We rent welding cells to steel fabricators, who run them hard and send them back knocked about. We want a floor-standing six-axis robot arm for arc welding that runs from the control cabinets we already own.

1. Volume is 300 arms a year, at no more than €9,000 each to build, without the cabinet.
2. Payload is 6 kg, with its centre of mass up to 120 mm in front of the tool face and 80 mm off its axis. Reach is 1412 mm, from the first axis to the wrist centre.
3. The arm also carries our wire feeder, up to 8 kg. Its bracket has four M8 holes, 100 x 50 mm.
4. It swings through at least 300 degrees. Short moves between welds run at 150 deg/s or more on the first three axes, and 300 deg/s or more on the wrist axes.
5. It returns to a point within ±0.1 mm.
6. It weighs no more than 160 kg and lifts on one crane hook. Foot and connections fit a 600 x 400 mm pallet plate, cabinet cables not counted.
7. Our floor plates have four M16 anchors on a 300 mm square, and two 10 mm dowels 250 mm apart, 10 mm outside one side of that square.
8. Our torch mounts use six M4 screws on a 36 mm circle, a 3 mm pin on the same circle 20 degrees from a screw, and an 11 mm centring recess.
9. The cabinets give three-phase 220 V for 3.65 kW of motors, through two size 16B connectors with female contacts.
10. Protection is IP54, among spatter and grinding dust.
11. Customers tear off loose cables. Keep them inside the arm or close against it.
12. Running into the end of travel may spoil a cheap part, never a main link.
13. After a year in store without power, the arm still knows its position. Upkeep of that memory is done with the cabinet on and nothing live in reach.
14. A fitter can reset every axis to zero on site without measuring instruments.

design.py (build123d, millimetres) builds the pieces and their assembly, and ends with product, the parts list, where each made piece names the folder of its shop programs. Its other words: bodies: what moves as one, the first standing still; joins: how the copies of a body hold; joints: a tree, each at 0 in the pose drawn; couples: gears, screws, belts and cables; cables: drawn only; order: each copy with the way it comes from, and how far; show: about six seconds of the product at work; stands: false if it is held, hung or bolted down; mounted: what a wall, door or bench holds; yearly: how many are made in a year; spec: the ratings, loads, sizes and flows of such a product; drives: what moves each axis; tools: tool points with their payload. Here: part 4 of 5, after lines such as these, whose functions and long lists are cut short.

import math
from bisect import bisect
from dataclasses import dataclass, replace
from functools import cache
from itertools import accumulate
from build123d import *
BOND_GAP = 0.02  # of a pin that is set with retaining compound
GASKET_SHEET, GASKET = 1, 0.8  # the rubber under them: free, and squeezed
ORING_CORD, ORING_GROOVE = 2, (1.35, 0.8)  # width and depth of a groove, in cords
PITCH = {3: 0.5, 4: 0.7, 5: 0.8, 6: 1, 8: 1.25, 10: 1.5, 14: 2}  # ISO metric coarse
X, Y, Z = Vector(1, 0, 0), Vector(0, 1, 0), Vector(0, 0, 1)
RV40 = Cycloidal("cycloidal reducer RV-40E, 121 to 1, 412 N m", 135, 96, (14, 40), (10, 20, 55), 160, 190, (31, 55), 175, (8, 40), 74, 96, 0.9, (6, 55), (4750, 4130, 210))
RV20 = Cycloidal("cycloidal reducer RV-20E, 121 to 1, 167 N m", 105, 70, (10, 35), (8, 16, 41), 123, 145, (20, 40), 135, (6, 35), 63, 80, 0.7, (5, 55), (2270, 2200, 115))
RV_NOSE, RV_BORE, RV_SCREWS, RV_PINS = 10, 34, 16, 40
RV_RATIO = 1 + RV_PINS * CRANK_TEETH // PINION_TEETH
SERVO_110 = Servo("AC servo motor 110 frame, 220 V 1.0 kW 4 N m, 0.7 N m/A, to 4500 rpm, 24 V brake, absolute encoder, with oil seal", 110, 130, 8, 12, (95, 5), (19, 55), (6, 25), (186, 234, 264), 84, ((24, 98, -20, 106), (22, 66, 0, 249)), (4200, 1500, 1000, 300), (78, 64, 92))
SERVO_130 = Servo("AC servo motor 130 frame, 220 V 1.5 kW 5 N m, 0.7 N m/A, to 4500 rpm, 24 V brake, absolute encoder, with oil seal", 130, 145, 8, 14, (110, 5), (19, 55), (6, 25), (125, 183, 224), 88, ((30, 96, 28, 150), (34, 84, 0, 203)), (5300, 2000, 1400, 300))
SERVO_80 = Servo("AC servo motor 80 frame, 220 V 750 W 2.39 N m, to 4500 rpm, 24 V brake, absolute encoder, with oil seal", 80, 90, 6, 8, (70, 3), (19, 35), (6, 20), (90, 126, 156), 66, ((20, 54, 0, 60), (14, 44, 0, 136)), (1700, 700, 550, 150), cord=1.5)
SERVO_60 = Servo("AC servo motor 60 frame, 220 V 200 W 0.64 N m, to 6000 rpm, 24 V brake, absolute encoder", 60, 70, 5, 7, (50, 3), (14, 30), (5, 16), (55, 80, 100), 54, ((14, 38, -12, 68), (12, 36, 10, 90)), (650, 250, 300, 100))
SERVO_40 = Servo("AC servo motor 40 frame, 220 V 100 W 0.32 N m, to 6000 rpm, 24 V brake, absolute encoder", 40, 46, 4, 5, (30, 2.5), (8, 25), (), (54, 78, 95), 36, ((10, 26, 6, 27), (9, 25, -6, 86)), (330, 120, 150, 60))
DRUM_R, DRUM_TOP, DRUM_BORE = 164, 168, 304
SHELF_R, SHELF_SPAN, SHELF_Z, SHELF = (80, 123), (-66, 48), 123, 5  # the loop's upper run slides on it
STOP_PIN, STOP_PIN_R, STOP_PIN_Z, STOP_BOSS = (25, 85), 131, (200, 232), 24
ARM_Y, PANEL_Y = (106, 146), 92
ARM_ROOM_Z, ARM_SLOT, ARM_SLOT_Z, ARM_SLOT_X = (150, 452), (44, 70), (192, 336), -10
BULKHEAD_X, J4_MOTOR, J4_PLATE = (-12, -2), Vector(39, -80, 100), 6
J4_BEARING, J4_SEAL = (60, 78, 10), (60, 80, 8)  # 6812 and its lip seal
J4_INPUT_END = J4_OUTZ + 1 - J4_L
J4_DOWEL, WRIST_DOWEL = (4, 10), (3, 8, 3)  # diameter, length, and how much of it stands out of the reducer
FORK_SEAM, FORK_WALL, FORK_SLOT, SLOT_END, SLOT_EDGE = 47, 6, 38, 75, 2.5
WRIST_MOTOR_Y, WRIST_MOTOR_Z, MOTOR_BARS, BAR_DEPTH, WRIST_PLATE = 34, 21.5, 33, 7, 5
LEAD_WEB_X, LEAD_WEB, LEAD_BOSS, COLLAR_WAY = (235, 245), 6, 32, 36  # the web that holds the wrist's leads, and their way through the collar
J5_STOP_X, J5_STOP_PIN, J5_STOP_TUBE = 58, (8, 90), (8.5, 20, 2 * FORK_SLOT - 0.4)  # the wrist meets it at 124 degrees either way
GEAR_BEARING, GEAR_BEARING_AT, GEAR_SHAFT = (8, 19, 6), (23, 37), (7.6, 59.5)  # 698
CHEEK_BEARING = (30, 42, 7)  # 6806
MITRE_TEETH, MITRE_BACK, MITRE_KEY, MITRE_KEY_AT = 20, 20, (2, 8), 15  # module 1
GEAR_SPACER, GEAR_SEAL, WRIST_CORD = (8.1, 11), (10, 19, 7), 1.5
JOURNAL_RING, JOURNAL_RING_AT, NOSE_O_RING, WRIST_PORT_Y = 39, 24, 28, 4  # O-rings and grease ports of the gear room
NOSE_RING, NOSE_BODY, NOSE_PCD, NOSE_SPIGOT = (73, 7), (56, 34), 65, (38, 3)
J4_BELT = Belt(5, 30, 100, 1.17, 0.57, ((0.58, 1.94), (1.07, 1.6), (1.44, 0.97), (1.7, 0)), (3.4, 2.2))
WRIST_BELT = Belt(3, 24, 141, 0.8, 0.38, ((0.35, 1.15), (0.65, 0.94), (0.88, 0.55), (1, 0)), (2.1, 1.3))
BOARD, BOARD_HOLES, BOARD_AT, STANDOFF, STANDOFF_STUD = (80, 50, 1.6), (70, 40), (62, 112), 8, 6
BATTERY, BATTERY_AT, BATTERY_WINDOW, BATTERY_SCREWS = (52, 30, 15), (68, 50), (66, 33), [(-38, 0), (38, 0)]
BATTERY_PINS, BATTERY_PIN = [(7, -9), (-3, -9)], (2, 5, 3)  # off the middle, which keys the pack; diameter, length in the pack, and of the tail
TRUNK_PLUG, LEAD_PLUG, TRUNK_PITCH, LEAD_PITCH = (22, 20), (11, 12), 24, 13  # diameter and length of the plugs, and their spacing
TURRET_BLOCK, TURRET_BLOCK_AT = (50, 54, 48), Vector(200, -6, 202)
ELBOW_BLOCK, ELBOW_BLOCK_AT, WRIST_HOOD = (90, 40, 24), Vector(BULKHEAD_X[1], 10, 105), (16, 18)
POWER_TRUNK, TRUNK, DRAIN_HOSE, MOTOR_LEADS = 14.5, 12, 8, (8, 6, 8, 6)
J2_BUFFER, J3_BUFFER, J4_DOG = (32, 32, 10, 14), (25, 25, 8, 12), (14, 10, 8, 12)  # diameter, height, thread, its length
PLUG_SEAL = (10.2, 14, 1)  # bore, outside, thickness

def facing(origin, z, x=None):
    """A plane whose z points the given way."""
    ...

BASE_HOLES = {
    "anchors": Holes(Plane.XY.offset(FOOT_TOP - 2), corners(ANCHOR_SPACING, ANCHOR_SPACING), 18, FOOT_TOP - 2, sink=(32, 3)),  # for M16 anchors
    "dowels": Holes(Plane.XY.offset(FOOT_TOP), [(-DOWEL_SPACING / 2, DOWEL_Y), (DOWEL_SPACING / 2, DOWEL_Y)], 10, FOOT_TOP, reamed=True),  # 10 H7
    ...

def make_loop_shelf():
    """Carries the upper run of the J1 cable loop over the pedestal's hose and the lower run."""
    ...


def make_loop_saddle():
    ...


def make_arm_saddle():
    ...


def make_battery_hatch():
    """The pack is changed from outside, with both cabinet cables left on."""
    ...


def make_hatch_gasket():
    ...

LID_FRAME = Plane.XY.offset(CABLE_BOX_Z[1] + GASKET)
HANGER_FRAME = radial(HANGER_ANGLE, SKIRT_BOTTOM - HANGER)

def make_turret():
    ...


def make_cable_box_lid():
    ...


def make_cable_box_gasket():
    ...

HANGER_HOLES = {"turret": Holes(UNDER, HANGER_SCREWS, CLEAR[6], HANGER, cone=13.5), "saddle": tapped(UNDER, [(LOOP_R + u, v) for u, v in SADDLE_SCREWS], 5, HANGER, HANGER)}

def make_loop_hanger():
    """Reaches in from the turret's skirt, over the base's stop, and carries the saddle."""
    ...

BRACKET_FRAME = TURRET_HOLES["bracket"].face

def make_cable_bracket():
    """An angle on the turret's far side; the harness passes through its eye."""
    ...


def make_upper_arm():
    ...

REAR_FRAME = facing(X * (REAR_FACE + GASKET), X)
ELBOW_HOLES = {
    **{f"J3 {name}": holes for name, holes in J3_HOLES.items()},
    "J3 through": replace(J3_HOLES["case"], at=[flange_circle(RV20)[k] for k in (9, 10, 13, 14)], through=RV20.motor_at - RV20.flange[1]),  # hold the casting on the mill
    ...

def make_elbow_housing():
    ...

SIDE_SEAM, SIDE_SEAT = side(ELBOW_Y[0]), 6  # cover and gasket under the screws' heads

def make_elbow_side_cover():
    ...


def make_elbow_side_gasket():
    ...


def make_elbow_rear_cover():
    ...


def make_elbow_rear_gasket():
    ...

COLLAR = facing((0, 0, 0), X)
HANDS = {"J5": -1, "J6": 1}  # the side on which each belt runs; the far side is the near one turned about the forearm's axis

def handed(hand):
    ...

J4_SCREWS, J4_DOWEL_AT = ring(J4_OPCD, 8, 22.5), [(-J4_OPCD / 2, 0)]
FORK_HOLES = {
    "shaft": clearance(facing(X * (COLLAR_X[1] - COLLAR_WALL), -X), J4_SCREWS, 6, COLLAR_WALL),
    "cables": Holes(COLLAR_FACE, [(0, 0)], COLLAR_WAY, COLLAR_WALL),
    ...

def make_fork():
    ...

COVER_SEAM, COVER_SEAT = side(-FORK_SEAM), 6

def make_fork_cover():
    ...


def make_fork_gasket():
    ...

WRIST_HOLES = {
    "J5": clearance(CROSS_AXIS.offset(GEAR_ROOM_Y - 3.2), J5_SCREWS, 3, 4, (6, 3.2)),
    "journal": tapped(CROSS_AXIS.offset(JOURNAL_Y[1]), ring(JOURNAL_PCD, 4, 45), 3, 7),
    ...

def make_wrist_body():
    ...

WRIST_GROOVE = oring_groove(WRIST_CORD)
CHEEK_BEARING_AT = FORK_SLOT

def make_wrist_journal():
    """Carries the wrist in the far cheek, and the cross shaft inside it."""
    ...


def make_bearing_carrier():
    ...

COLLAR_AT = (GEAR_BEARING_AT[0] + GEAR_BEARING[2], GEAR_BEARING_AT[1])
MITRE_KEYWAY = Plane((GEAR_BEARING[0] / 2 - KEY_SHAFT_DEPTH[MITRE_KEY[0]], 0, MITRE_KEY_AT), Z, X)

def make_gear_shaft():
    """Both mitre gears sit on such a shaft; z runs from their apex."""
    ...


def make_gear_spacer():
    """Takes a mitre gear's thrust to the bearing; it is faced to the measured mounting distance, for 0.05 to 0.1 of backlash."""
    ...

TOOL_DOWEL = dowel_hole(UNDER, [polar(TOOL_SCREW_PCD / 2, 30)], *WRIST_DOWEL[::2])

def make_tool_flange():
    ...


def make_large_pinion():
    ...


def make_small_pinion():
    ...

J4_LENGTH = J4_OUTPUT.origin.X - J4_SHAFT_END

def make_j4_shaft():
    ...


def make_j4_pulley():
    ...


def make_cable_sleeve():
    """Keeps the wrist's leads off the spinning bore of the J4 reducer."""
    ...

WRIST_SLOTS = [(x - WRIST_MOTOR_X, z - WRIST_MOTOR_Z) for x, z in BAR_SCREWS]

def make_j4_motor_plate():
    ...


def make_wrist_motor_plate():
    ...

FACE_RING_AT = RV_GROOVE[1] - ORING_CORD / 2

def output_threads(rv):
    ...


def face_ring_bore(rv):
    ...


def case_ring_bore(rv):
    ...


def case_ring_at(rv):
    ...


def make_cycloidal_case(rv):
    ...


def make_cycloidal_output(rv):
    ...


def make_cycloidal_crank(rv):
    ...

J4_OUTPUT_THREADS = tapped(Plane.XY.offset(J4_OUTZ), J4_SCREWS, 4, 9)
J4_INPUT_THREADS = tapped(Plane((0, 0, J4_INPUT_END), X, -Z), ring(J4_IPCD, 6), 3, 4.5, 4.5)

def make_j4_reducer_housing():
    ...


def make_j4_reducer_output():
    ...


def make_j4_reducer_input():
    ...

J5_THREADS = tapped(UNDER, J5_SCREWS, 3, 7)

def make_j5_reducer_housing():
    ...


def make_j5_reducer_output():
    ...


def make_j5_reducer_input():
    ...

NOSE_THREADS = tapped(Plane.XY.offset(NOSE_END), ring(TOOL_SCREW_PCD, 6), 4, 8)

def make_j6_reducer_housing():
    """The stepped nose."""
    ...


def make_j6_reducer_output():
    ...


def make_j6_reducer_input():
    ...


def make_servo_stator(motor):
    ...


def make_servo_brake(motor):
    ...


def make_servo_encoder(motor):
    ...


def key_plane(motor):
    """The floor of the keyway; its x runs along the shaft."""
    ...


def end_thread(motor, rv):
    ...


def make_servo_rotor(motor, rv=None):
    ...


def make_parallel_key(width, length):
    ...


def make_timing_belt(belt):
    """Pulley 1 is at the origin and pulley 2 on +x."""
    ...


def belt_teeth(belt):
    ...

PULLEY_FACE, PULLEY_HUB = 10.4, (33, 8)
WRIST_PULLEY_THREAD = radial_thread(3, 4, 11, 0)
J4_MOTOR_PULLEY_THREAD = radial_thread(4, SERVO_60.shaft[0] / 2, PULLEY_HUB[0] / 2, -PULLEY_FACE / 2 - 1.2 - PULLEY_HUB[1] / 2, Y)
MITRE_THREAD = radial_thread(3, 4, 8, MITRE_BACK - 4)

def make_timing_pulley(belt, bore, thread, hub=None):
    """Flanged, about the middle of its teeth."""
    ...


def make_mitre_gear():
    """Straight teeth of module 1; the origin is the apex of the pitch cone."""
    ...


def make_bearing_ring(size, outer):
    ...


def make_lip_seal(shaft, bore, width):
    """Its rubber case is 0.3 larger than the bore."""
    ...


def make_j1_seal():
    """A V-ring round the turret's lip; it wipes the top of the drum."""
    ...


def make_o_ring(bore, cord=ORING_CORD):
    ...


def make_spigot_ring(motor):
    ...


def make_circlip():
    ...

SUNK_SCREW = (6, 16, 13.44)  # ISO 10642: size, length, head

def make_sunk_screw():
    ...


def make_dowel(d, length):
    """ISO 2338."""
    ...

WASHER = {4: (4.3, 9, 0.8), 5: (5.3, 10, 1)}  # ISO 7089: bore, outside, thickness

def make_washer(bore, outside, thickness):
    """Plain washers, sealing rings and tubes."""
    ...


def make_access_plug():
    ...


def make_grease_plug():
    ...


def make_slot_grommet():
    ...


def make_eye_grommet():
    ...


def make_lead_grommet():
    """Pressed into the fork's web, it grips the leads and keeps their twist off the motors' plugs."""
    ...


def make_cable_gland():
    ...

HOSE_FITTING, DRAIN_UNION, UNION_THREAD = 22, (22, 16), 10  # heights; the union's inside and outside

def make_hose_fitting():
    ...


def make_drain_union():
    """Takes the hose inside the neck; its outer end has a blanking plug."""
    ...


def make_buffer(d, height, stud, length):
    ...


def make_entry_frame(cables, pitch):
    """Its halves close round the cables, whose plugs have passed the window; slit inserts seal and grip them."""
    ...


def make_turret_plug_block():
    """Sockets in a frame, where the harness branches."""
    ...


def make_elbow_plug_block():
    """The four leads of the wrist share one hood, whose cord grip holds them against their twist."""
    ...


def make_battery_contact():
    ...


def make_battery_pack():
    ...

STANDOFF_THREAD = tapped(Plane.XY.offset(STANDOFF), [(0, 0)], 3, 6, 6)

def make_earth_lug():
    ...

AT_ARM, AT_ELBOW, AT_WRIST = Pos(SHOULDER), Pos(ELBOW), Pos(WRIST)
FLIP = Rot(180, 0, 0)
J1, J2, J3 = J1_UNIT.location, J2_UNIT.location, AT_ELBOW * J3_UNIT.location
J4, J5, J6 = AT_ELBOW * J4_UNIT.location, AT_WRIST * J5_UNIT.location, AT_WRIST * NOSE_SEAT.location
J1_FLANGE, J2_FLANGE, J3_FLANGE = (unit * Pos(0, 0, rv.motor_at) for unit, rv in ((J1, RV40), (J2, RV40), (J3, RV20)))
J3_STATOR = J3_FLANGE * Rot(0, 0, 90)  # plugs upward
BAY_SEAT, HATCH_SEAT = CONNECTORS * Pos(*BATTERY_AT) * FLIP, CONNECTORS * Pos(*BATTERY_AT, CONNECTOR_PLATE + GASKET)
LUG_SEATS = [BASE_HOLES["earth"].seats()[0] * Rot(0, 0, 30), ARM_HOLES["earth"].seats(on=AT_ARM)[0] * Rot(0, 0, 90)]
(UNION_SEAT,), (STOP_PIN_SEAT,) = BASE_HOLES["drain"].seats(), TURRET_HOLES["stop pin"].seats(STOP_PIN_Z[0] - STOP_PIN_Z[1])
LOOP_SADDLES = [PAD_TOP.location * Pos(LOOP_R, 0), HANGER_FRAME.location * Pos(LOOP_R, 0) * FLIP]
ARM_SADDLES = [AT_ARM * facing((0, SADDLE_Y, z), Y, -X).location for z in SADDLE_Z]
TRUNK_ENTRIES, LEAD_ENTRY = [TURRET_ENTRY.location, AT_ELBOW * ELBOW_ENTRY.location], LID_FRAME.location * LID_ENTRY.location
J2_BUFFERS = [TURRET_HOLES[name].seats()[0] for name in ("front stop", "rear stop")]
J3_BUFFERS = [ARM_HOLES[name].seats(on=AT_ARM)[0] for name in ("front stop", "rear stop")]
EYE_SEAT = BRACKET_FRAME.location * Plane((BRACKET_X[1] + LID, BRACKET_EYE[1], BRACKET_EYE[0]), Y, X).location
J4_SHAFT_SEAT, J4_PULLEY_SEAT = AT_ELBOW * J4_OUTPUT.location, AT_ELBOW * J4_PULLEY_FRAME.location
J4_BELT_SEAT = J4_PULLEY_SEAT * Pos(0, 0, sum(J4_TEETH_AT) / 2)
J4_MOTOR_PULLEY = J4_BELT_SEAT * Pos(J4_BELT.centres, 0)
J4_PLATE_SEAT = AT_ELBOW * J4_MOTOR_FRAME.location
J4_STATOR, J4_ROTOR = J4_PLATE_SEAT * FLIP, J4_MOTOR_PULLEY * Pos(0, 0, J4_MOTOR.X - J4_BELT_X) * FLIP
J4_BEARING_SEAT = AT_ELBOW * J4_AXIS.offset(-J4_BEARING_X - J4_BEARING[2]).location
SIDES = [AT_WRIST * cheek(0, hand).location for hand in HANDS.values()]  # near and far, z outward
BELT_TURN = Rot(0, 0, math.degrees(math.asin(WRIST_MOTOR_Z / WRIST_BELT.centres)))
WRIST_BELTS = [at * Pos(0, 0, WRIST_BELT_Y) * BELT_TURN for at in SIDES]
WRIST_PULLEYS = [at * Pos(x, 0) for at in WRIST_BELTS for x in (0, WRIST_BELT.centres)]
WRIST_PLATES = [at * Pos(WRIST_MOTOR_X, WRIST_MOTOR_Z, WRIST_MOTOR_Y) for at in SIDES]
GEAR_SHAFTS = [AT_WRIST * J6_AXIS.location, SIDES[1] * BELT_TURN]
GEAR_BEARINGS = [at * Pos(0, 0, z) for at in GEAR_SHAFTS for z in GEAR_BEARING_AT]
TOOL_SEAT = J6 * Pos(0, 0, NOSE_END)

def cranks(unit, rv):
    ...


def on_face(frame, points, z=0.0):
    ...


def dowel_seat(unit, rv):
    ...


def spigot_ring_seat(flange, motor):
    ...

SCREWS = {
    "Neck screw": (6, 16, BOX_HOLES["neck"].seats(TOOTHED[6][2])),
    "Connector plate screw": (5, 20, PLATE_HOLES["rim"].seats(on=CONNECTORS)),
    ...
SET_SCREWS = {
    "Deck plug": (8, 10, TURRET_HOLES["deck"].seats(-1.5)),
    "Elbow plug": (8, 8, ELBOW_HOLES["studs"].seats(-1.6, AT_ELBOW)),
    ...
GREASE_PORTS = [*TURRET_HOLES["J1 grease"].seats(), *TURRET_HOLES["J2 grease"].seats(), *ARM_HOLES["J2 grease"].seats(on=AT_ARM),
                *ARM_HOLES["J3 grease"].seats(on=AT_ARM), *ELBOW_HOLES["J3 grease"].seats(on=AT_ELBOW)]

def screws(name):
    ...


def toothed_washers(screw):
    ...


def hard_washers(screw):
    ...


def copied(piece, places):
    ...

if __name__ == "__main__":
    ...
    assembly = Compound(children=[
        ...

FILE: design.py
        *copied(make_battery_contact(), on_face(BAY_SEAT, BATTERY_PINS)),  # Battery contact
        HATCH_SEAT * Pos(0, 0, -GASKET - BATTERY[2]) * make_battery_pack(),  # Battery pack-1
        HATCH_SEAT * Pos(0, 0, -GASKET) * make_hatch_gasket(),  # Hatch gasket-1
        HATCH_SEAT * make_battery_hatch(),  # Battery hatch-1
        *copied(make_earth_lug(), LUG_SEATS),  # Earth lug
        *copied(make_loop_saddle(), LOOP_SADDLES),  # Loop saddle
        Pos(0, 0, SHELF_Z) * make_loop_shelf(),  # Loop shelf-1
        BASE_HOLES["hose"].seats()[0] * make_cable_gland(),  # Hose gland-1
        BASE_HOLES["grease"].seats()[0] * make_hose_fitting(),  # Hose fitting-1
        UNION_SEAT * make_drain_union(),  # Drain union-1
        *copied(make_grease_plug(), BASE_HOLES["floor"].seats()),  # Floor plug
        make_turret(),  # Turret-1
        Pos(0, 0, DRUM_TOP) * make_j1_seal(),  # J1 seal-1
        LID_FRAME.offset(-GASKET).location * make_cable_box_gasket(),  # Cable box gasket-1
        LID_FRAME.location * make_cable_box_lid(),  # Cable box lid-1
        Pos(TURRET_BLOCK_AT) * make_turret_plug_block(),  # Turret plug block-1
        LEAD_ENTRY * make_entry_frame(MOTOR_LEADS, LEAD_PITCH),  # Lead entry frame-1
        *copied(make_entry_frame((TRUNK, TRUNK), TRUNK_PITCH), TRUNK_ENTRIES),  # Trunk entry frame
        HANGER_FRAME.location * make_loop_hanger(),  # Loop hanger-1
        BRACKET_FRAME.location * make_cable_bracket(),  # Cable bracket-1
        EYE_SEAT * make_eye_grommet(),  # Eye grommet-1
        *copied(make_cycloidal_case(RV40), (J1, J2)),  # Large reducer case
        *copied(make_cycloidal_output(RV40), (J1, J2)),  # Large reducer output
        *copied(make_cycloidal_crank(RV40), cranks(J1, RV40) + cranks(J2, RV40)),  # Large reducer crank
        *copied(make_o_ring(face_ring_bore(RV40)), [unit * Pos(0, 0, FACE_RING_AT) for unit in (J1, J2)]),  # Large face O-ring
        *copied(make_o_ring(case_ring_bore(RV40)), [unit * Pos(0, 0, case_ring_at(RV40)) for unit in (J1, J2)]),  # Large case O-ring
        *copied(make_large_pinion(), (J1, J2)),  # Large pinion
        *copied(make_dowel(*RV40.dowel[:2]), [dowel_seat(unit, RV40) for unit in (J1, J2)]),  # Large dowel
        *copied(make_parallel_key(*SERVO_130.key), [J1_FLANGE * key_plane(SERVO_110).location, J2_FLANGE * key_plane(SERVO_130).location]),  # Large pinion key
        J1_FLANGE * make_servo_stator(SERVO_110),  # J1 motor stator-1
        J1_FLANGE * make_servo_rotor(SERVO_110, RV40),  # J1 motor rotor-1
        J1_FLANGE * make_servo_brake(SERVO_110),  # J1 motor brake-1
        J1_FLANGE * make_servo_encoder(SERVO_110),  # J1 motor encoder-1
        spigot_ring_seat(J1_FLANGE, SERVO_110) * make_spigot_ring(SERVO_110),  # J1 motor O-ring-1
        J2_FLANGE * make_servo_stator(SERVO_130),  # J2 motor stator-1
        J2_FLANGE * make_servo_rotor(SERVO_130, RV40),  # J2 motor rotor-1
        J2_FLANGE * make_servo_brake(SERVO_130),  # J2 motor brake-1
        J2_FLANGE * make_servo_encoder(SERVO_130),  # J2 motor encoder-1
        spigot_ring_seat(J2_FLANGE, SERVO_130) * make_spigot_ring(SERVO_130),  # J2 motor O-ring-1
        AT_ARM * make_upper_arm(),  # Upper arm-1
        *copied(make_arm_saddle(), ARM_SADDLES),  # Arm saddle
        *copied(make_slot_grommet(), [AT_ARM * facing((ARM_SLOT_X, ARM_Y[1], z), Y).location for z in ARM_SLOT_Z]),  # Slot grommet
        AT_ELBOW * make_elbow_housing(),  # Elbow housing-1
        AT_ELBOW * SIDE_SEAM.location * make_elbow_side_gasket(),  # Elbow side gasket-1
        AT_ELBOW * make_elbow_side_cover(),  # Elbow side cover-1
        AT_ELBOW * REAR_FRAME.offset(-GASKET).location * make_elbow_rear_gasket(),  # Elbow rear gasket-1
        AT_ELBOW * REAR_FRAME.location * make_elbow_rear_cover(),  # Elbow rear cover-1
        AT_ELBOW * Pos(ELBOW_BLOCK_AT) * make_elbow_plug_block(),  # Elbow plug block-1
        J3 * make_cycloidal_case(RV20),  # Small reducer case-1
        J3 * make_cycloidal_output(RV20),  # Small reducer output-1
        *copied(make_cycloidal_crank(RV20), cranks(J3, RV20)),  # Small reducer crank
        J3 * Pos(0, 0, FACE_RING_AT) * make_o_ring(face_ring_bore(RV20)),  # Small face O-ring-1
        J3 * Pos(0, 0, case_ring_at(RV20)) * make_o_ring(case_ring_bore(RV20)),  # Small case O-ring-1
        J3 * make_small_pinion(),  # Small pinion-1
        dowel_seat(J3, RV20) * make_dowel(*RV20.dowel[:2]),  # Small dowel-1
        J3_FLANGE * key_plane(SERVO_80).location * make_parallel_key(*SERVO_80.key),  # Small pinion key-1
        J3_STATOR * make_servo_stator(SERVO_80),  # J3 motor stator-1
        J3_FLANGE * make_servo_rotor(SERVO_80, RV20),  # J3 motor rotor-1
        J3_STATOR * make_servo_brake(SERVO_80),  # J3 motor brake-1
        J3_STATOR * make_servo_encoder(SERVO_80),  # J3 motor encoder-1
        spigot_ring_seat(J3_FLANGE, SERVO_80) * make_spigot_ring(SERVO_80),  # J3 motor O-ring-1
        J4 * make_j4_reducer_housing(),  # J4 reducer housing-1
        J4 * make_j4_reducer_output(),  # J4 reducer output-1
        J4_PULLEY_SEAT * FLIP * Pos(0, 0, -J4_INPUT_END) * make_j4_reducer_input(),  # J4 reducer input-1
        J4_SHAFT_SEAT * make_j4_shaft(),  # J4 shaft-1
        J4_SHAFT_SEAT * make_cable_sleeve(),  # Cable sleeve-1
        *copied(make_dowel(*J4_DOWEL), [J4_SHAFT_SEAT * Pos(*J4_DOWEL_AT[0], z - J4_DOWEL[1] / 2) for z in (0, J4_LENGTH)]),  # J4 dowel
        J4_BEARING_SEAT * make_bearing_ring(J4_BEARING, outer=True),  # J4 bearing outer ring-1
        J4_BEARING_SEAT * make_bearing_ring(J4_BEARING, outer=False),  # J4 bearing inner ring-1
        J4_BEARING_SEAT * Pos(0, 0, J4_BEARING[2] + J4_SEAL[2]) * FLIP * make_lip_seal(*J4_SEAL),  # J4 seal-1
        J4_PULLEY_SEAT * make_j4_pulley(),  # J4 pulley-1
        J4_BELT_SEAT * make_timing_belt(J4_BELT),  # J4 belt-1
        J4_MOTOR_PULLEY * make_timing_pulley(J4_BELT, SERVO_60.shaft[0], J4_MOTOR_PULLEY_THREAD, PULLEY_HUB),  # J4 motor pulley-1
        J4_ROTOR * key_plane(SERVO_60).location * make_parallel_key(*SERVO_60.key),  # J4 pulley key-1
        J4_PLATE_SEAT * make_j4_motor_plate(),  # J4 motor plate-1
        J4_STATOR * make_servo_stator(SERVO_60),  # J4 motor stator-1
        J4_ROTOR * make_servo_rotor(SERVO_60),  # J4 motor rotor-1
        J4_STATOR * make_servo_brake(SERVO_60),  # J4 motor brake-1
        J4_STATOR * make_servo_encoder(SERVO_60),  # J4 motor encoder-1
        AT_WRIST * make_fork(),  # Fork-1
        AT_WRIST * COLLAR.offset(LEAD_WEB_X[0]).location * make_lead_grommet(),  # Lead grommet-1
        *copied(make_access_plug(), FORK_HOLES["access"].seats(on=AT_WRIST)),  # Access plug
        *copied(make_fork_gasket(), [AT_WRIST * handed(hand) * COVER_SEAM.location for hand in HANDS.values()]),  # Fork gasket
        *copied(make_fork_cover(), [AT_WRIST * handed(hand) for hand in HANDS.values()]),  # Fork cover
        *copied(make_wrist_motor_plate(), WRIST_PLATES),  # Wrist motor plate
        *copied(make_servo_stator(SERVO_40), [at * FLIP for at in WRIST_PLATES]),  # Wrist motor stator
        *copied(make_servo_rotor(SERVO_40), [at * BELT_TURN * FLIP for at in WRIST_PLATES]),  # Wrist motor rotor
        *copied(make_servo_brake(SERVO_40), [at * FLIP for at in WRIST_PLATES]),  # Wrist motor brake
        *copied(make_servo_encoder(SERVO_40), [at * FLIP for at in WRIST_PLATES]),  # Wrist motor encoder
        *copied(make_timing_pulley(WRIST_BELT, SERVO_40.shaft[0], WRIST_PULLEY_THREAD), WRIST_PULLEYS),  # Wrist pulley
        *copied(make_timing_belt(WRIST_BELT), WRIST_BELTS),  # Wrist belt
        J5 * make_j5_reducer_housing(),  # J5 reducer housing-1
        J5 * make_j5_reducer_output(),  # J5 reducer output-1
        J5 * BELT_TURN * make_j5_reducer_input(),  # J5 reducer input-1
        AT_WRIST * make_wrist_body(),  # Wrist body-1
        SIDES[1] * make_wrist_journal(),  # Wrist journal-1
        SIDES[1] * make_bearing_carrier(),  # Bearing carrier-1
        SIDES[1] * Pos(0, 0, CHEEK_BEARING_AT) * make_bearing_ring(CHEEK_BEARING, outer=True),  # Cheek bearing outer ring-1
        SIDES[1] * Pos(0, 0, CHEEK_BEARING_AT) * make_bearing_ring(CHEEK_BEARING, outer=False),  # Cheek bearing inner ring-1
        *copied(make_gear_shaft(), GEAR_SHAFTS),  # Gear shaft
        *copied(make_mitre_gear(), GEAR_SHAFTS),  # Mitre gear
        *copied(make_parallel_key(*MITRE_KEY), [at * MITRE_KEYWAY.location for at in GEAR_SHAFTS]),  # Gear key
        *copied(make_gear_spacer(), GEAR_SHAFTS),  # Gear spacer
        SIDES[1] * Pos(0, 0, (sum(COLLAR_AT) + GEAR_SEAL[2]) / 2) * FLIP * make_lip_seal(*GEAR_SEAL),  # Gear seal-1
        SIDES[1] * Pos(0, 0, JOURNAL_RING_AT) * make_o_ring(JOURNAL_RING, WRIST_CORD),  # Journal O-ring-1
        J6 * Pos(0, 0, WRIST_GROOVE[1] - WRIST_CORD / 2 - NOSE_SPIGOT[1]) * make_o_ring(NOSE_O_RING, WRIST_CORD),  # Nose O-ring-1
        *copied(make_dowel(*WRIST_DOWEL[:2]), WRIST_HOLES["dowel"].seats(-WRIST_DOWEL[2], AT_WRIST) + TOOL_DOWEL.seats(-WRIST_DOWEL[2], TOOL_SEAT)),  # Wrist dowel
        *copied(make_bearing_ring(GEAR_BEARING, outer=True), GEAR_BEARINGS),  # Gear bearing outer ring
        *copied(make_bearing_ring(GEAR_BEARING, outer=False), GEAR_BEARINGS),  # Gear bearing inner ring
        SIDES[1] * Pos(0, 0, GEAR_BEARING_AT[0] - 1) * make_circlip(),  # Circlip-1
        J6 * make_j6_reducer_housing(),  # J6 reducer housing-1
        J6 * make_j6_reducer_output(),  # J6 reducer output-1
        J6 * make_j6_reducer_input(),  # J6 reducer input-1
        TOOL_SEAT * make_tool_flange(),  # Tool flange-1
        STOP_PIN_SEAT * make_dowel(*STOP_PIN),  # J1 stop pin-1
        *copied(make_buffer(*J2_BUFFER), J2_BUFFERS),  # J2 buffer
        *copied(make_buffer(*J3_BUFFER), J3_BUFFERS),  # J3 buffer
        FORK_HOLES["J4 dog"].seats(on=AT_WRIST)[0] * make_buffer(*J4_DOG),  # J4 dog-1
        FORK_HOLES["J5 stop"].seats(-FORK_SEAM - J5_STOP_PIN[1] / 2, AT_WRIST)[0] * make_dowel(J5_STOP_PIN[0] - BOND_GAP, J5_STOP_PIN[1]),  # J5 stop pin-1
        FORK_HOLES["J5 stop"].seats(-FORK_SEAM - J5_STOP_TUBE[2] / 2, AT_WRIST)[0] * make_washer(*J5_STOP_TUBE),  # J5 buffer-1
        *copied(make_washer(*PLUG_SEAL), GREASE_PORTS),  # Plug seal
        *copied(make_grease_plug(), [at * Pos(0, 0, PLUG_SEAL[2]) for at in GREASE_PORTS]),  # Grease plug
        *hard_washers("J1 output screw"),  # J1 output washer
        *hard_washers("J2 output screw"),  # J2 output washer
        *hard_washers("J3 output screw"),  # J3 output washer
        *toothed_washers("Earth screw"),  # Earth washer
        *toothed_washers("Neck screw"),  # Neck washer
        *toothed_washers("Lid screw"),  # Lid washer
        *toothed_washers("Rear cover screw"),  # Rear cover washer
        *copied(make_washer(*WASHER[5]), BASE_HOLES["shelf"].seats(SHELF)),  # Shelf washer
        *copied(make_washer(*WASHER[5]), ELBOW_HOLES["posts"].seats(J4_PLATE, AT_ELBOW)),  # J4 plate washer
        *copied(make_washer(*WASHER[4]), [at for plate in WRIST_PLATES for at in on_face(plate, WRIST_SLOTS, WRIST_PLATE)]),  # Wrist plate washer
        *screws("Neck screw"),  # Neck screw
        *screws("Connector plate screw"),  # Connector plate screw
        *screws("Socket screw"),  # Socket screw
        *screws("Board screw"),  # Board screw
        *screws("Battery bay screw"),  # Battery bay screw
        *screws("Hatch screw"),  # Hatch screw
        *screws("Earth screw"),  # Earth screw
        *screws("Base saddle screw"),  # Base saddle screw
        *screws("Turret saddle screw"),  # Turret saddle screw
        *screws("Shelf screw"),  # Shelf screw
        *copied(make_sunk_screw(), HANGER_HOLES["turret"].seats(on=HANGER_FRAME.location)),  # Hanger screw
        *screws("J1 output screw"),  # J1 output screw
        *screws("J1 case screw"),  # J1 case screw
        *screws("J1 motor screw"),  # J1 motor screw
        *screws("J2 output screw"),  # J2 output screw
        *screws("J2 case screw"),  # J2 case screw
        *screws("J2 motor screw"),  # J2 motor screw
        *screws("J3 output screw"),  # J3 output screw
        *screws("J3 case screw"),  # J3 case screw
        *screws("J3 motor screw"),  # J3 motor screw
        *screws("Large pinion screw"),  # Large pinion screw
        *screws("Small pinion screw"),  # Small pinion screw
        *screws("Deck screw"),  # Deck screw
        *screws("Lid screw"),  # Lid screw
        *screws("Lead entry screw"),  # Lead entry screw
        *screws("Trunk entry screw"),  # Trunk entry screw
        *screws("Turret block screw"),  # Turret block screw
        *screws("Bracket screw"),  # Bracket screw
        *screws("Arm saddle screw"),  # Arm saddle screw
        *screws("J4 housing screw"),  # J4 housing screw
        *screws("J4 shaft screw"),  # J4 shaft screw
        *screws("J4 pulley screw"),  # J4 pulley screw
        *screws("J4 motor screw"),  # J4 motor screw
        *screws("J4 plate screw"),  # J4 plate screw
        *screws("Elbow block screw"),  # Elbow block screw
        *screws("Side cover screw"),  # Side cover screw
        *screws("Rear cover screw"),  # Rear cover screw
        *screws("Fork screw"),  # Fork screw
        *screws("J5 housing screw"),  # J5 housing screw
        *screws("Carrier screw"),  # Carrier screw
        *screws("Wrist motor screw"),  # Wrist motor screw
        *screws("Wrist plate screw"),  # Wrist plate screw
        *screws("Fork cover screw"),  # Fork cover screw
        *screws("Cover tip screw"),  # Cover tip screw
        *screws("J5 output screw"),  # J5 output screw
        *screws("Journal screw"),  # Journal screw
        *screws("Nose screw"),  # Nose screw
        *screws("Flange screw"),  # Flange screw
        *screws("Deck plug"),  # Deck plug
        *screws("Elbow plug"),  # Elbow plug
        *screws("Sleeve set screw"),  # Sleeve set screw
        *screws("J4 pulley set screw"),  # J4 pulley set screw
        *screws("Pulley set screw"),  # Pulley set screw
        *screws("Gear set screw"),  # Gear set screw
        *screws("Stop pin set screw"),  # Stop pin set screw
        *screws("Wrist plug"),  # Wrist plug
    ])


# ================================================================ product
WHITE, BLACK, GREY = "#eeeeec paint", "#17181a paint", "#6e6c6a paint"
STEEL, ALUMINIUM, SHEET = "steel C45", "aluminium 6061-T6", "aluminium 5052-H32"
RUBBER, PHOSPHATED = ("rubber NBR", "white rubber"), "blackened steel"  # phosphate is dark grey


def made(name, material, finish):
    return {name: {"folder": name.lower().replace(" ", "_"), "material": material, "finish": finish}}


def bought(what, material, finish, grams, *holes, stud=None):
    threads = [t for pattern in holes for t in pattern.threads()]
    if stud:
        d, pitch, length = stud
        threads.append({"male": True, "d": d, "pitch": pitch, "from": Vector(), "to": -Z * length})
    return {"bought": what, "material": material, "finish": finish, "grams": grams, "threads": plain(threads)}


def plain(value):
    """Vectors as lists of numbers."""
    if isinstance(value, dict):
        return {key: plain(v) for key, v in value.items()}
    if isinstance(value, (list, tuple, Vector)):
        return [plain(v) for v in value]
    return round(value, 4) + 0 if isinstance(value, float) else value


def dowel(d, length):
    return {"bought": f"ISO2338 {d}x{length}"}


def servo(name, motor, rv=None):
    stator, rotor, brake, encoder = motor.grams
    return {f"{name} stator": bought(motor.name, ALUMINIUM, BLACK, stator), f"{name} rotor": bought(motor.name, STEEL, "steel", rotor, *([end_thread(motor, rv)] if rv else [])),
            f"{name} brake": bought(motor.name, STEEL, BLACK, brake), f"{name} encoder": bought(motor.name, ALUMINIUM, BLACK, encoder)}


def cycloidal(size, rv, finish):
    case, output, crank = rv.grams
    return {f"{size} reducer case": bought(rv.name, STEEL, finish, case), f"{size} reducer output": bought(rv.name, STEEL, "steel", output, output_threads(rv)),
            f"{size} reducer crank": bought(rv.name, STEEL, "steel", crank),
            f"{size} dowel": dowel(*rv.dowel[:2]), f"{size} face O-ring": {"bought": f"ORING {face_ring_bore(rv)}x{ORING_CORD}"}, f"{size} case O-ring": {"bought": f"ORING {case_ring_bore(rv)}x{ORING_CORD}"}}


def strain_wave(joint, what, finish, grams, output, wave=()):
    return {f"{joint} reducer housing": bought(what, STEEL, finish, grams[0]), f"{joint} reducer output": bought(what, STEEL, finish, grams[1], output),
            f"{joint} reducer input": bought(what, STEEL, "steel", grams[2], *wave)}


def ball_bearing(name, what, grams):
    return {f"{name} {which} ring": bought(what, "bearing steel 100Cr6", "steel", g) for which, g in zip(("outer", "inner"), grams)}


def buffer(what, size, material, grams):
    return bought(what, material, "#e4e4e0 plastic", grams, stud=(size[2], PITCH[size[2]], size[3]))


def belt(size, grams):
    what = f"timing belt round-tooth {size.pitch} mm, {size.width} wide, endless, {belt_teeth(size) * size.pitch} long, {belt_teeth(size)} teeth"
    return {**bought(what, "rubber", "black rubber", grams), "flexible": True}


BATTERY_HOLDER = "closed panel holder for a plug-in pack 52 x 30, with two contact pins"
PAINTED_SCREWS = ("Lid screw", "Side cover screw", "Rear cover screw", "Fork cover screw", "Cover tip screw", "Deck plug", "Deck screw", "Elbow plug", "J3 case screw", "Lead entry screw", "Wrist plug")
# Upper arm, elbow housing and fork are solution-treated, quenched and aged to T6, 75 HB at least, before they are cut; the box and the covers stay as cast.
PIECES = {
    **made("Base", "ductile iron", WHITE), **made("Turret", "ductile iron", WHITE), **made("Upper arm", "aluminium A356", WHITE),
    **made("Connector box", "aluminium A356", WHITE), **made("Elbow housing", "aluminium A356", WHITE), **made("Elbow side cover", "aluminium A356", WHITE),
    **made("Fork", "aluminium A356", WHITE), **made("Fork cover", "aluminium A356", WHITE), **made("Wrist body", ALUMINIUM, WHITE),
    **made("Connector plate", SHEET, WHITE), **made("Cable box lid", SHEET, WHITE), **made("Elbow rear cover", SHEET, WHITE), **made("Cable bracket", SHEET, WHITE),
    **made("Battery hatch", SHEET, WHITE), **made("Hatch gasket", *RUBBER), **made("Loop saddle", ALUMINIUM, "aluminium"), **made("Arm saddle", ALUMINIUM, WHITE),
    **made("Loop shelf", "acetal (POM)", "white plastic"), **made("Loop hanger", "mild steel S235", "zinc steel"), **made("Gear spacer", STEEL, "steel"),
    **made("Neck gasket", *RUBBER), **made("Connector gasket", *RUBBER), **made("Cable box gasket", *RUBBER),
    **made("Elbow side gasket", *RUBBER), **made("Elbow rear gasket", *RUBBER), **made("Fork gasket", *RUBBER),
    **made("Large pinion", "case-hardening steel 16MnCr5", "steel"), **made("Small pinion", "case-hardening steel 16MnCr5", "steel"),
    **made("J4 shaft", STEEL, PHOSPHATED), **made("J4 pulley", ALUMINIUM, "aluminium"), **made("Cable sleeve", "acetal (POM)", "white plastic"),
    **made("J4 motor plate", "mild steel S235", "zinc steel"), **made("Wrist motor plate", "mild steel S235", "zinc steel"),
    **made("Wrist journal", STEEL, PHOSPHATED), **made("Bearing carrier", ALUMINIUM, "aluminium"), **made("Gear shaft", "alloy steel 42CrMo4", "steel"),
    **made("Tool flange", "alloy steel 42CrMo4", "nickel"), **made("Battery board", "FR4", "green plastic"),
    **servo("J1 motor", SERVO_110, RV40), **servo("J2 motor", SERVO_130, RV40), **servo("J3 motor", SERVO_80, RV20), **servo("J4 motor", SERVO_60), **servo("Wrist motor", SERVO_40),
    **cycloidal("Large", RV40, "blackened steel"), **cycloidal("Small", RV20, WHITE),
    **strain_wave("J4", "strain wave reducer, short hollow unit size 20, 80 to 1, 34 N m, 21 bore", "steel", (880, 276, 120), J4_OUTPUT_THREADS, [J4_INPUT_THREADS]),
    **strain_wave("J5", "strain wave reducer, flat unit 17 with input shaft, 80 to 1, 16 N m", "steel", (330, 150, 70), J5_THREADS),
    **strain_wave("J6", "strain wave reducer, sealed unit 14, 50 to 1, 5.4 N m", GREY, (340, 130, 50), NOSE_THREADS),
    **ball_bearing("J4 bearing", "ball bearing 6812-2RS, 60 x 78 x 10", (61, 43)),
    **ball_bearing("Cheek bearing", "ball bearing 6806-2RS, 30 x 42 x 7", (16, 10)),
    **ball_bearing("Gear bearing", "ball bearing 698-2RS, 8 x 19 x 6", (4.3, 2.9)),
    "Gear seal": bought("radial shaft seal DIN 3760 A 10 x 19 x 7, FKM", "rubber FKM", "black rubber", 2),
    "Journal O-ring": {"bought": f"ORING {JOURNAL_RING}x{WRIST_CORD}"}, "Nose O-ring": {"bought": f"ORING {NOSE_O_RING}x{WRIST_CORD}"},
    "J4 dowel": dowel(*J4_DOWEL), "Wrist dowel": dowel(*WRIST_DOWEL[:2]), "J1 stop pin": dowel(*STOP_PIN),
    "J5 stop pin": bought("hardened and ground steel shaft 8 g6 x 90, ends chamfered", "bearing steel 100Cr6", "steel", 35),
    "J4 seal": bought("radial shaft seal DIN 3760 A 60 x 80 x 8, NBR", "rubber NBR", "black rubber", 25),
    "Circlip": {**bought("bore circlip DIN 472 19 x 1", "spring steel", "blackened steel", 1), "flexible": True},
    "J4 belt": belt(J4_BELT, 13), "Wrist belt": belt(WRIST_BELT, 8),
    "J4 motor pulley": bought("timing pulley 5M, 30 teeth, 9 wide, flanged, bore 14 with keyway", ALUMINIUM, "aluminium", 65, J4_MOTOR_PULLEY_THREAD),
    "Wrist pulley": bought("timing pulley 3M, 24 teeth, 9 wide, flanged, bore 8", ALUMINIUM, "aluminium", 12, WRIST_PULLEY_THREAD),
    "Mitre gear": bought("mitre gear module 1, 20 teeth, bore 8 with keyway, hardened steel", STEEL, "blackened steel", 18, MITRE_THREAD),
    "Large pinion key": bought("parallel key DIN6885 A 6 x 6 x 25, steel C45", STEEL, "steel", 7),
    "Small pinion key": bought("parallel key DIN6885 A 6 x 6 x 20, steel C45", STEEL, "steel", 5),
    "J4 pulley key": bought("parallel key DIN6885 A 5 x 5 x 16, steel C45", STEEL, "steel", 3),
    "Gear key": bought("parallel key DIN6885 A 2 x 2 x 8, steel C45", STEEL, "steel", 0.25),
    **dict.fromkeys(("Grease plug", "Floor plug"), bought("screw plug DIN908 M10x1, steel, hexagon socket 5", STEEL, "zinc steel", 8, stud=(10, 1, 8))),
    "Plug seal": bought("flat sealing ring DIN 7603 10 x 14 x 1, copper, for M10", "copper", "copper", 0.6),
    **{f"{name} washer": bought(f"toothed lock washer DIN 6798 A for M{size}, spring steel, zinc-plated", "spring steel", "zinc steel", grams)
       for name, size, grams in (("Earth", 6, 0.3), ("Neck", 6, 0.3), ("Lid", 4, 0.1), ("Rear cover", 4, 0.1))},
    **{f"{joint} output washer": bought(f"hardened washer ISO 7092 for M{size}, 300 HV", STEEL, "blackened steel", grams) for joint, size, grams in (("J1", 14, 5.4), ("J2", 14, 5.4), ("J3", 10, 2.1))},
    **{f"{joint} motor O-ring": {"bought": f"ORING {motor.spigot[0]}x{motor.cord}"} for joint, motor in (("J1", SERVO_110), ("J2", SERVO_130), ("J3", SERVO_80))},
    "Hose fitting": bought("push-in fitting M10x1 with seal, for 8 mm hose", "brass C360", "nickel", 14, stud=(10, 1, 8)),
    "Drain union": bought("push-in bulkhead union M16x1.5 with seal and blanking plug, for 8 mm hose", "brass C360", "nickel", 35, stud=(16, 1.5, UNION_THREAD)),
    "J1 seal": bought("V-ring seal V-300L, NBR", "rubber NBR", "black rubber", 30),
    "Slot grommet": {**bought("oval rubber grommet for a 44 x 70 mm hole, 7 mm wall, EPDM", "rubber EPDM", "grey rubber", 9), "flexible": True},
    "Eye grommet": {**bought("rubber grommet for a 40 mm hole, 4 mm panel, EPDM", "rubber EPDM", "grey rubber", 4), "flexible": True},
    "Lead grommet": bought("multi-hole cable seal for a 20 mm hole, four slit holes of 5 mm, NBR", "rubber NBR", "black rubber", 3),
    "Access plug": bought("rubber blanking plug for an 11 mm hole, EPDM", "rubber EPDM", "white rubber", 0.8),
    "J2 buffer": buffer("stop buffer 32 x 32, polyurethane 90 Shore A on a steel stud M10", J2_BUFFER, "TPU", 55),
    "J3 buffer": buffer("stop buffer 25 x 25, polyurethane 90 Shore A on a steel stud M8", J3_BUFFER, "TPU", 28),
    "J4 dog": buffer("stop screw M8, class 12.9, with a head of 14 x 10 coated in polyurethane", J4_DOG, "alloy steel 42CrMo4", 12),
    "J5 buffer": bought("hollow bar 20 x 8.5 for buffers, cut to length, polyurethane 90 Shore A", "TPU", "#e4e4e0 plastic", 24),
    "Hose gland": {"bought": "GLAND M16", "finish": "#dcdcda plastic"},
    **{f"{name} entry frame": bought(f"split cable entry frame size 6B with gasket, IP54, slit grommets with strain relief for {cables}", "PA6-GF30", "#dcdcda plastic", 55)
       for name, cables in (("Lead", "two cables of 8 mm and two of 6 mm"), ("Trunk", "two cables of 12 mm"))},
    "Cabinet socket": bought("heavy-duty bulkhead socket size 16B, coded, male insert, 32 contacts 16 A 500 V and earth, IP65", "aluminium A380", "#b9bbbd paint", 260),
    "Socket gasket": bought("flange gasket for a bulkhead socket size 16B, NBR", "rubber NBR", "black rubber", 2),
    "Turret plug block": bought("modular connector frame with keyed plugs, 16 A 400 V, 8 ways", "PA6-GF30", "dark grey plastic", 190),
    "Elbow plug block": bought("modular connector frame with keyed plugs, 16 A 400 V, 7 ways", "PA6-GF30", "dark grey plastic", 140),
    "Battery pack": bought("plug-in encoder battery pack 3.6 V 5.4 Ah, two primary cells ER14505 with fuse, polarised", "ABS", "blue plastic", 45),
    "Battery bay": bought(BATTERY_HOLDER, "ABS", "black plastic", 11),
    "Battery contact": bought(BATTERY_HOLDER, "brass C360", "brass", 0.4),

    "Standoff": bought("hexagon standoff M3 x 8, male and female", "brass C360", "brass", 2, STANDOFF_THREAD, stud=(3, PITCH[3], STANDOFF_STUD)),
    "Earth lug": bought("crimp ring terminal M6, 2.5 mm2", "copper", "tin", 2),
    "Hanger screw": {"bought": "ISO10642 M{}x{}".format(*SUNK_SCREW)}, "Shelf washer": {"bought": "ISO7089 M5"}, "J4 plate washer": {"bought": "ISO7089 M5"}, "Wrist plate washer": {"bought": "ISO7089 M4"},
    **{name: {"bought": f"{standard} M{size}x{length}", **({"finish": WHITE} if name in PAINTED_SCREWS else {})}
       for standard, table in (("ISO4762", SCREWS), ("ISO4026", SET_SCREWS)) for name, (size, length, _) in table.items()},
}


def some(name, *numbers):
    return [f"{name}-{n}" for n in numbers]


def ones(*names, number=1):
    return [f"{name}-{number}" for name in names]


def every(*names):
    return [f"{name}-{n + 1}" for name in names for n in range(len({**SCREWS, **SET_SCREWS}[name][2]))]


def washers_of(name):
    return [copy.replace("screw", "washer") for copy in every(name)]


def plugged(*numbers):
    return [*some("Plug seal", *numbers), *some("Grease plug", *numbers)]


def housed(motor, number=1):
    return ones(f"{motor} stator", f"{motor} brake", f"{motor} encoder", number=number)


ACCESS_PLUGS = some("Access plug", *range(1, len(J4_SCREWS) + 1))
BODIES = {
    "base": ["Base-1"],
    "turret": [*ones("Turret", "J1 seal", "Cable box gasket", "Cable box lid", "Turret plug block", "Cable bracket", "Eye grommet", "J1 stop pin", "J1 motor O-ring", "J2 motor O-ring", "Loop hanger", "Lead entry frame", "Trunk entry frame"),
               *(copy for n in (1, 2) for copy in ones("Large reducer case", "Large case O-ring", "J2 buffer", "Hanger screw", number=n)), "Loop saddle-2", *housed("J1 motor"), *housed("J2 motor"), *plugged(1, 2),
               *some("Trunk entry screw", 1, 2, 3, 4), *washers_of("Lid screw"),
               *every("J1 case screw", "J1 motor screw", "J2 case screw", "J2 motor screw", "Lid screw", "Lead entry screw", "Turret block screw", "Turret saddle screw", "Bracket screw", "Deck plug", "Deck screw", "Stop pin set screw")],
    "upper arm": [*ones("Upper arm", "Small reducer output", "Small face O-ring", "Small dowel"), *ones("Large reducer output", "Large face O-ring", "Large dowel", "Earth lug", "Earth washer", "Earth screw", number=2),
                  *(copy for n in (1, 2) for copy in ones("Arm saddle", "Slot grommet", "J3 buffer", number=n)), *plugged(3, 4),
                  *washers_of("J2 output screw"), *washers_of("J3 output screw"), *every("J2 output screw", "J3 output screw", "Arm saddle screw")],
    "elbow": [*ones("Elbow housing", "Elbow side gasket", "Elbow side cover", "Elbow rear gasket", "Elbow rear cover", "Elbow plug block", "Small reducer case", "Small case O-ring", "J4 reducer housing",
                    "J4 bearing outer ring", "J4 seal", "J4 belt", "J4 motor plate", "J3 motor O-ring"), *housed("J3 motor"), *housed("J4 motor"), *plugged(5), "Trunk entry frame-2", *some("Trunk entry screw", 5, 6, 7, 8),
              *washers_of("J4 plate screw"), *washers_of("Rear cover screw"),
              *every("J3 case screw", "J3 motor screw", "J4 housing screw", "J4 motor screw", "J4 plate screw", "Elbow block screw", "Side cover screw", "Rear cover screw", "Elbow plug")],
    "forearm": [*ones("Fork", "Lead grommet", "J4 reducer output", "J4 shaft", "Cable sleeve", "J4 bearing inner ring", "J4 dog", "J5 stop pin", "J5 buffer", "J5 reducer housing", "Bearing carrier", "Cheek bearing outer ring"),
                *(copy for n in (1, 2) for copy in ones("J4 dowel", "Fork gasket", "Fork cover", "Wrist motor plate", "Wrist belt", number=n) + housed("Wrist motor", n)), *washers_of("Wrist plate screw"), *ACCESS_PLUGS,
                *every("J4 shaft screw", "Sleeve set screw", "Fork screw", "J5 housing screw", "Carrier screw", "Wrist motor screw", "Wrist plate screw", "Fork cover screw", "Cover tip screw")],
    "wrist": [*ones("Wrist body", "J5 reducer output", "Wrist dowel", "Wrist journal", "Cheek bearing inner ring", "Circlip", "Gear seal", "Journal O-ring", "Nose O-ring", "J6 reducer housing"),
              *some("Gear bearing outer ring", 1, 2, 3, 4), *every("J5 output screw", "Journal screw", "Nose screw", "Wrist plug")],
    "flange": [*ones("Tool flange", "J6 reducer output"), "Wrist dowel-2", *every("Flange screw")],
    "J1 rotor": ones("J1 motor rotor", "Large pinion", "Large pinion key", "Large pinion screw"),
    "J2 rotor": ["J2 motor rotor-1", *ones("Large pinion", "Large pinion key", "Large pinion screw", number=2)],
    "J3 rotor": ones("J3 motor rotor", "Small pinion", "Small pinion key", "Small pinion screw"),
    "J4 input": [*ones("J4 reducer input", "J4 pulley"), *every("J4 pulley screw")],
    "J4 rotor": ones("J4 motor rotor", "J4 motor pulley", "J4 pulley key", "J4 pulley set screw"),
    "J5 input": ones("J5 reducer input", "Wrist pulley", "Pulley set screw"),
    "J5 rotor": ["Wrist motor rotor-1", *ones("Wrist pulley", "Pulley set screw", number=2)],
    "J6 input": [*ones("J6 reducer input", "Gear shaft", "Mitre gear", "Gear key", "Gear spacer", "Gear set screw"), *some("Gear bearing inner ring", 1, 2)],
    "cross shaft": [*ones("Gear shaft", "Mitre gear", "Gear key", "Gear spacer", "Gear set screw", number=2), *some("Gear bearing inner ring", 3, 4), *ones("Wrist pulley", "Pulley set screw", number=3)],
    "J6 rotor": ["Wrist motor rotor-2", *ones("Wrist pulley", "Pulley set screw", number=4)],
}


def hinge(name, on, moves, frame, travel=None):
    """About the frame's z axis."""
    return {"name": name, "type": "hinge", "on": on, "moves": moves, "at": frame.position, "axis": Plane(frame).z_dir, **({"range": travel} if travel else {})}


def spinning(name, on, frame):
    return hinge(name, on, name, frame)


JOINTS = [
    hinge("J1", "base", "turret", J1, (-170, 170)), hinge("J2", "turret", "upper arm", J2, (-92, 153)), hinge("J3", "upper arm", "elbow", J3, (-100, 80)),
    hinge("J4", "elbow", "forearm", J4, (-140, 140)), hinge("J5", "forearm", "wrist", SIDES[0], (-120, 120)), hinge("J6", "wrist", "flange", J6, (-360, 360)),
    spinning("J1 rotor", "turret", J1), spinning("J2 rotor", "turret", J2), spinning("J3 rotor", "elbow", J3),
    spinning("J4 input", "elbow", J4), spinning("J4 rotor", "elbow", J4_ROTOR),
    spinning("J5 input", "forearm", J5), spinning("J5 rotor", "forearm", WRIST_PLATES[0]),
    spinning("J6 input", "wrist", J6), spinning("cross shaft", "wrist", SIDES[1]), spinning("J6 rotor", "forearm", WRIST_PLATES[1]),
]
COUPLES = [
    {"follows": "J4 input", "drive": "J4", "ratio": -80, "between": ones("J4 reducer input", "J4 reducer output"), "unit": True},
    {"follows": "J4 rotor", "drive": "J4 input", "between": ones("J4 motor pulley", "J4 pulley"), "belt": "J4 belt-1"},
    {"follows": "J5 input", "drive": "J5", "ratio": -80, "between": ones("J5 reducer input", "J5 reducer output"), "unit": True},
    {"follows": "J5 rotor", "drive": "J5 input", "between": some("Wrist pulley", 2, 1), "belt": "Wrist belt-1"},
    {"follows": "J6 input", "drive": "J6", "ratio": -50, "between": ones("J6 reducer input", "J6 reducer output"), "unit": True},
    {"follows": "cross shaft", "drive": "J6 input", "ratio": -1, "between": some("Mitre gear", 2, 1)},
    # This belt passes J5, so the rotor also turns with J5, which the controller allows for
    {"follows": "J6 rotor", "drive": "cross shaft", "between": some("Wrist pulley", 4, 3), "belt": "Wrist belt-2"},
]

# In a cycloidal reducer the pinion turns two cranks, which ride in the output; sense is the output's turn against the case.
for joint, unit, rv, size, number, carrier, sense in (("J1", J1, RV40, "Large", 1, "base", -1), ("J2", J2, RV40, "Large", 2, "upper arm", 1), ("J3", J3, RV20, "Small", 1, "upper arm", -1)):
    pair = some(f"{size} reducer crank", 2 * number - 1, 2 * number)
    for letter, crank, at in zip("AB", pair, cranks(unit, rv)):
        name = f"{joint} crank {letter}"
        BODIES[name] = [crank]
        JOINTS.append(spinning(name, carrier, at))
        COUPLES.append({"follows": name, "drive": joint, "ratio": -sense * RV_PINS, "between": [crank, f"{size} reducer {'output' if sense > 0 else 'case'}-{number}"], "unit": True})
    COUPLES.append({"follows": f"{joint} rotor", "drive": f"{joint} crank A", "ratio": -RV_RATIO / RV_PINS, "between": [f"{size} pinion-{number}", pair[0]]})


def drive(joint, motor, rated, peak, speed, number=1, **more):
    return {"joint": joint, "by": ones(f"{motor} stator", f"{motor} rotor", number=number), "rated": rated, "peak": peak, "speed": speed, "brake": True, **more}


# Each rating is the lesser of the reducer's own and of what the motor gives through it. Rated torque holds up to the motor's rated speed (J1 118, J2 149 degrees a second);
# the top speed is for short moves, within the peak current. J1 is held to 150, from which its stop pin can catch the arm. At 198 degrees a second the motor of J2 turns at 3993 rpm and induces 169 V.
DRIVES = [drive("J1", "J1 motor", 385, 1029, 150), drive("J2", "J2 motor", 412, 1029, 198), drive("J3", "J3 motor", 167, 412, 169),
          drive("J4", "J4 motor", 34, 74, 360), drive("J5", "Wrist motor", 16, 35, 360), drive("J6", "Wrist motor", 5.4, 18, 600, 2, **{"with": "J5"})]


# ---------------------------------------------------------------- order of assembly
def put(copies, way=None, travel=40):
    return {"put": [copies] if isinstance(copies, str) else copies, **({"from": way, "travel": travel} if way else {})}


def fasten(name, half=None, further=8):
    """Screws go in along their axes: all of that name, or the first (0) or second (1) half of them."""
    _, length, seats = {**SCREWS, **SET_SCREWS}[name]
    span = range(len(seats)) if half is None else range(half * len(seats) // 2, (half + 1) * len(seats) // 2)
    return put(some(name, *(n + 1 for n in span)), Plane(seats[span[0]]).z_dir, length + further)


def screw_in(name, number, seats, travel=16):
    return put(f"{name}-{number}", Plane(seats[number - 1]).z_dir, travel)


def with_washers(name, further=8):
    way = Plane(SCREWS[name][2][0]).z_dir
    return [put(washers_of(name), way, 20), fasten(name, further=further)]


def earth_steps(half, way, travel):
    return [*(put(f"Earth {name}-{half + 1}", way, travel) for name in ("lug", "washer")), fasten("Earth screw", half)]


def gear_steps(number, way):
    """Spacer and key go on the gear's end of a shaft."""
    return [put(f"Gear spacer-{number}", way, 20), put(f"Gear key-{number}", Plane(GEAR_SHAFTS[number - 1]).x_dir, 6)]


def plug_port(number, travel=16):
    return [screw_in(name, number, GREASE_PORTS, travel) for name in ("Plug seal", "Grease plug")]


def built(name, steps, way, travel):
    """Built aside, then put in as one."""
    return [{"group": name, "steps": steps}, put(f"@{name}", way, travel)]


def motor_unit(motor, number=1):
    return put([*housed(motor, number), f"{motor} rotor-{number}"])


def rings(name, number=1):
    return ones(f"{name} outer ring", f"{name} inner ring", number=number)


def wave_unit(joint):
    return ones(f"{joint} reducer housing", f"{joint} reducer output", f"{joint} reducer input")


def cycloidal_steps(joint, unit, size, number, half):
    """The reducer goes into its link from one side, and the motor with its pinion from the other."""
    frame = Plane(unit)
    one = lambda name: f"{size} {name}-{number}"
    reducer = [put([one("reducer case"), one("reducer output"), *some(f"{size} reducer crank", 2 * number - 1, 2 * number)]),
               put(one("face O-ring"), -frame.z_dir, 10), put(one("case O-ring"), frame.z_dir, 15), put(one("dowel"), -frame.z_dir, 15)]
    motor = [motor_unit(f"{joint} motor"), put(f"{joint} motor O-ring-1", -frame.z_dir, 60), put(one("pinion key"), frame.x_dir, 12), put(one("pinion"), -frame.z_dir, 60), fasten(f"{size} pinion screw", half)]
    return [*built(f"{joint} reducer", reducer, -frame.z_dir, 90), fasten(f"{joint} case screw"), *built(f"{joint} motor", motor, frame.z_dir, 200), fasten(f"{joint} motor screw", further=320)]


def wrist_motor_steps(half, way):
    n = half + 1
    motor = [motor_unit("Wrist motor", n), put(f"Wrist motor plate-{n}", way, 30), fasten("Wrist motor screw", half), put(f"Wrist pulley-{2 * n}", way, 15), screw_in("Pulley set screw", 2 * n, SET_SCREWS["Pulley set screw"][2])]
    return [put(f"Wrist pulley-{2 * n - 1}", way, 15), screw_in("Pulley set screw", 2 * n - 1, SET_SCREWS["Pulley set screw"][2]), *built(f"J{5 + half} motor", motor, way, 130),
            put(f"Wrist belt-{n}", way, 20), put(some("Wrist plate washer", *range(4 * half + 1, 4 * half + 5)), way, 30), fasten("Wrist plate screw", half)]


BASE_STEPS = [
    put("Base-1"), put("Hose gland-1", X, 12), put("Drain union-1", Plane(UNION_SEAT).z_dir, 30), put(some("Floor plug", 1, 2, 3, 4), -Z, 12), *earth_steps(0, Z, 160),
    put("Loop saddle-1", Z, 160), fasten("Base saddle screw"), put("Loop shelf-1", Z, 60), *with_washers("Shelf screw"),
]
TURRET_STEPS = [
    put("Turret-1"), *plug_port(1, 100), *plug_port(2), *cycloidal_steps("J1", J1, "Large", 1, 0), put("J1 stop pin-1", -Z, 90), fasten("Stop pin set screw", further=60), put("J1 seal-1", -Z, 35),
    put("Loop hanger-1", -Z, 30), put(some("Hanger screw", 1, 2), -Z, 24), put("Loop saddle-2", -Z, 25), fasten("Turret saddle screw"),
    *built("drum", BASE_STEPS, -Z, 60), *with_washers("J1 output screw"), put("Hose fitting-1", -Z, 130),
]
ELBOW_STEPS = [
    put("Elbow housing-1"), fasten("Elbow plug"), *cycloidal_steps("J3", J3, "Small", 1, None), *plug_port(5),
    *built("J4 drive", [put(wave_unit("J4")), put("J4 dowel-1", -X, 10), put("J4 shaft-1", -X, 10), *({"put": some("J4 shaft screw", *numbers), "path": [-X * 20, way * 60]} for numbers, way in (((1, 2, 3, 4), -Z), ((5, 6, 7, 8), Z))),
                         put("Cable sleeve-1", X, 110), fasten("Sleeve set screw"), put("J4 pulley-1", X, 40), fasten("J4 pulley screw")], X, 370),
    fasten("J4 housing screw"), put(rings("J4 bearing"), -X, 35), put("J4 seal-1", -X, 25),
    *built("J4 motor", [motor_unit("J4 motor"), put("J4 motor plate-1", X, 35), fasten("J4 motor screw"), put("J4 pulley key-1", Plane(J4_ROTOR).x_dir, 12),
                        put("J4 motor pulley-1", X, 30), fasten("J4 pulley set screw")], -Y, 110),
    put("J4 belt-1", X, 16), *with_washers("J4 plate screw"), put("Elbow plug block-1", X, 100), fasten("Elbow block screw", further=90),
]
CROSS_SHAFT_STEPS = [
    put("Gear shaft-2"), put(rings("Gear bearing", 3), -Y, 25), put("Gear seal-1", Y, 35), put(rings("Gear bearing", 4), Y, 25), put("Wrist journal-1", Y, 45), put("Circlip-1", -Y, 18),
    put("Journal O-ring-1", -Y, 20), *gear_steps(2, -Y), put("Mitre gear-2", -Y, 16), fasten("Gear set screw", 1),
]
FOREARM_STEPS = [
    put("J4 dowel-2", -X, 10), *built("fork", [put("Fork-1"), put("Lead grommet-1", X, 20), put("J4 dog-1", X, 16)], -X, 20), fasten("Fork screw", further=320), put(ACCESS_PLUGS, -X, 10),
    put("J5 buffer-1", Z, 70), put("J5 stop pin-1", Y, 95), *built("wrist body", [put("Wrist body-1"), put("Wrist dowel-1", -Y, 25), *(screw_in("Wrist plug", n, SET_SCREWS["Wrist plug"][2]) for n in (1, 2))], -X, 100),
    put(wave_unit("J5"), -Y, 40), fasten("J5 housing screw"), fasten("J5 output screw"), {"put": ["Mitre gear-1"], "path": [X * 8, Y * 70]},
    *built("J6 shaft", [put("Gear shaft-1"), put(rings("Gear bearing", 1), X, 25), put(rings("Gear bearing", 2), -X, 25), *gear_steps(1, X)], -X, 45), fasten("Gear set screw", 0),
    *built("J6 reducer", [put(wave_unit("J6")), put("Nose O-ring-1", X, 10), put("Wrist dowel-2", -X, 10)], -X, 25), fasten("Nose screw"), put("Tool flange-1", -X, 10), fasten("Flange screw"),
    *built("cross shaft", CROSS_SHAFT_STEPS, Y, 50), fasten("Journal screw"),
    *built("cheek bearing", [put("Bearing carrier-1"), put(rings("Cheek bearing"), -Y, 12)], Y, 25), fasten("Carrier screw"),
    *wrist_motor_steps(0, -Y), *wrist_motor_steps(1, Y),
    *(step for half, way in enumerate((-Y, Y)) for step in (put(f"Fork gasket-{half + 1}", way, 25), put(f"Fork cover-{half + 1}", way, 25), fasten("Fork cover screw", half), fasten("Cover tip screw", half))),
]
CONNECTOR_STEPS = [
    put("Connector plate-1"), put(some("Socket gasket", 1, 2), X, 10), put(some("Cabinet socket", 1, 2), X, 30), fasten("Socket screw"), put(some("Standoff", 1, 2, 3, 4), -X, 10), put("Battery board-1", -X, 10), fasten("Board screw"),
    put(["Battery bay-1", "Battery contact-1", "Battery contact-2"], -X, 10), fasten("Battery bay screw"), put("Connector gasket-1", -X, 30),
]
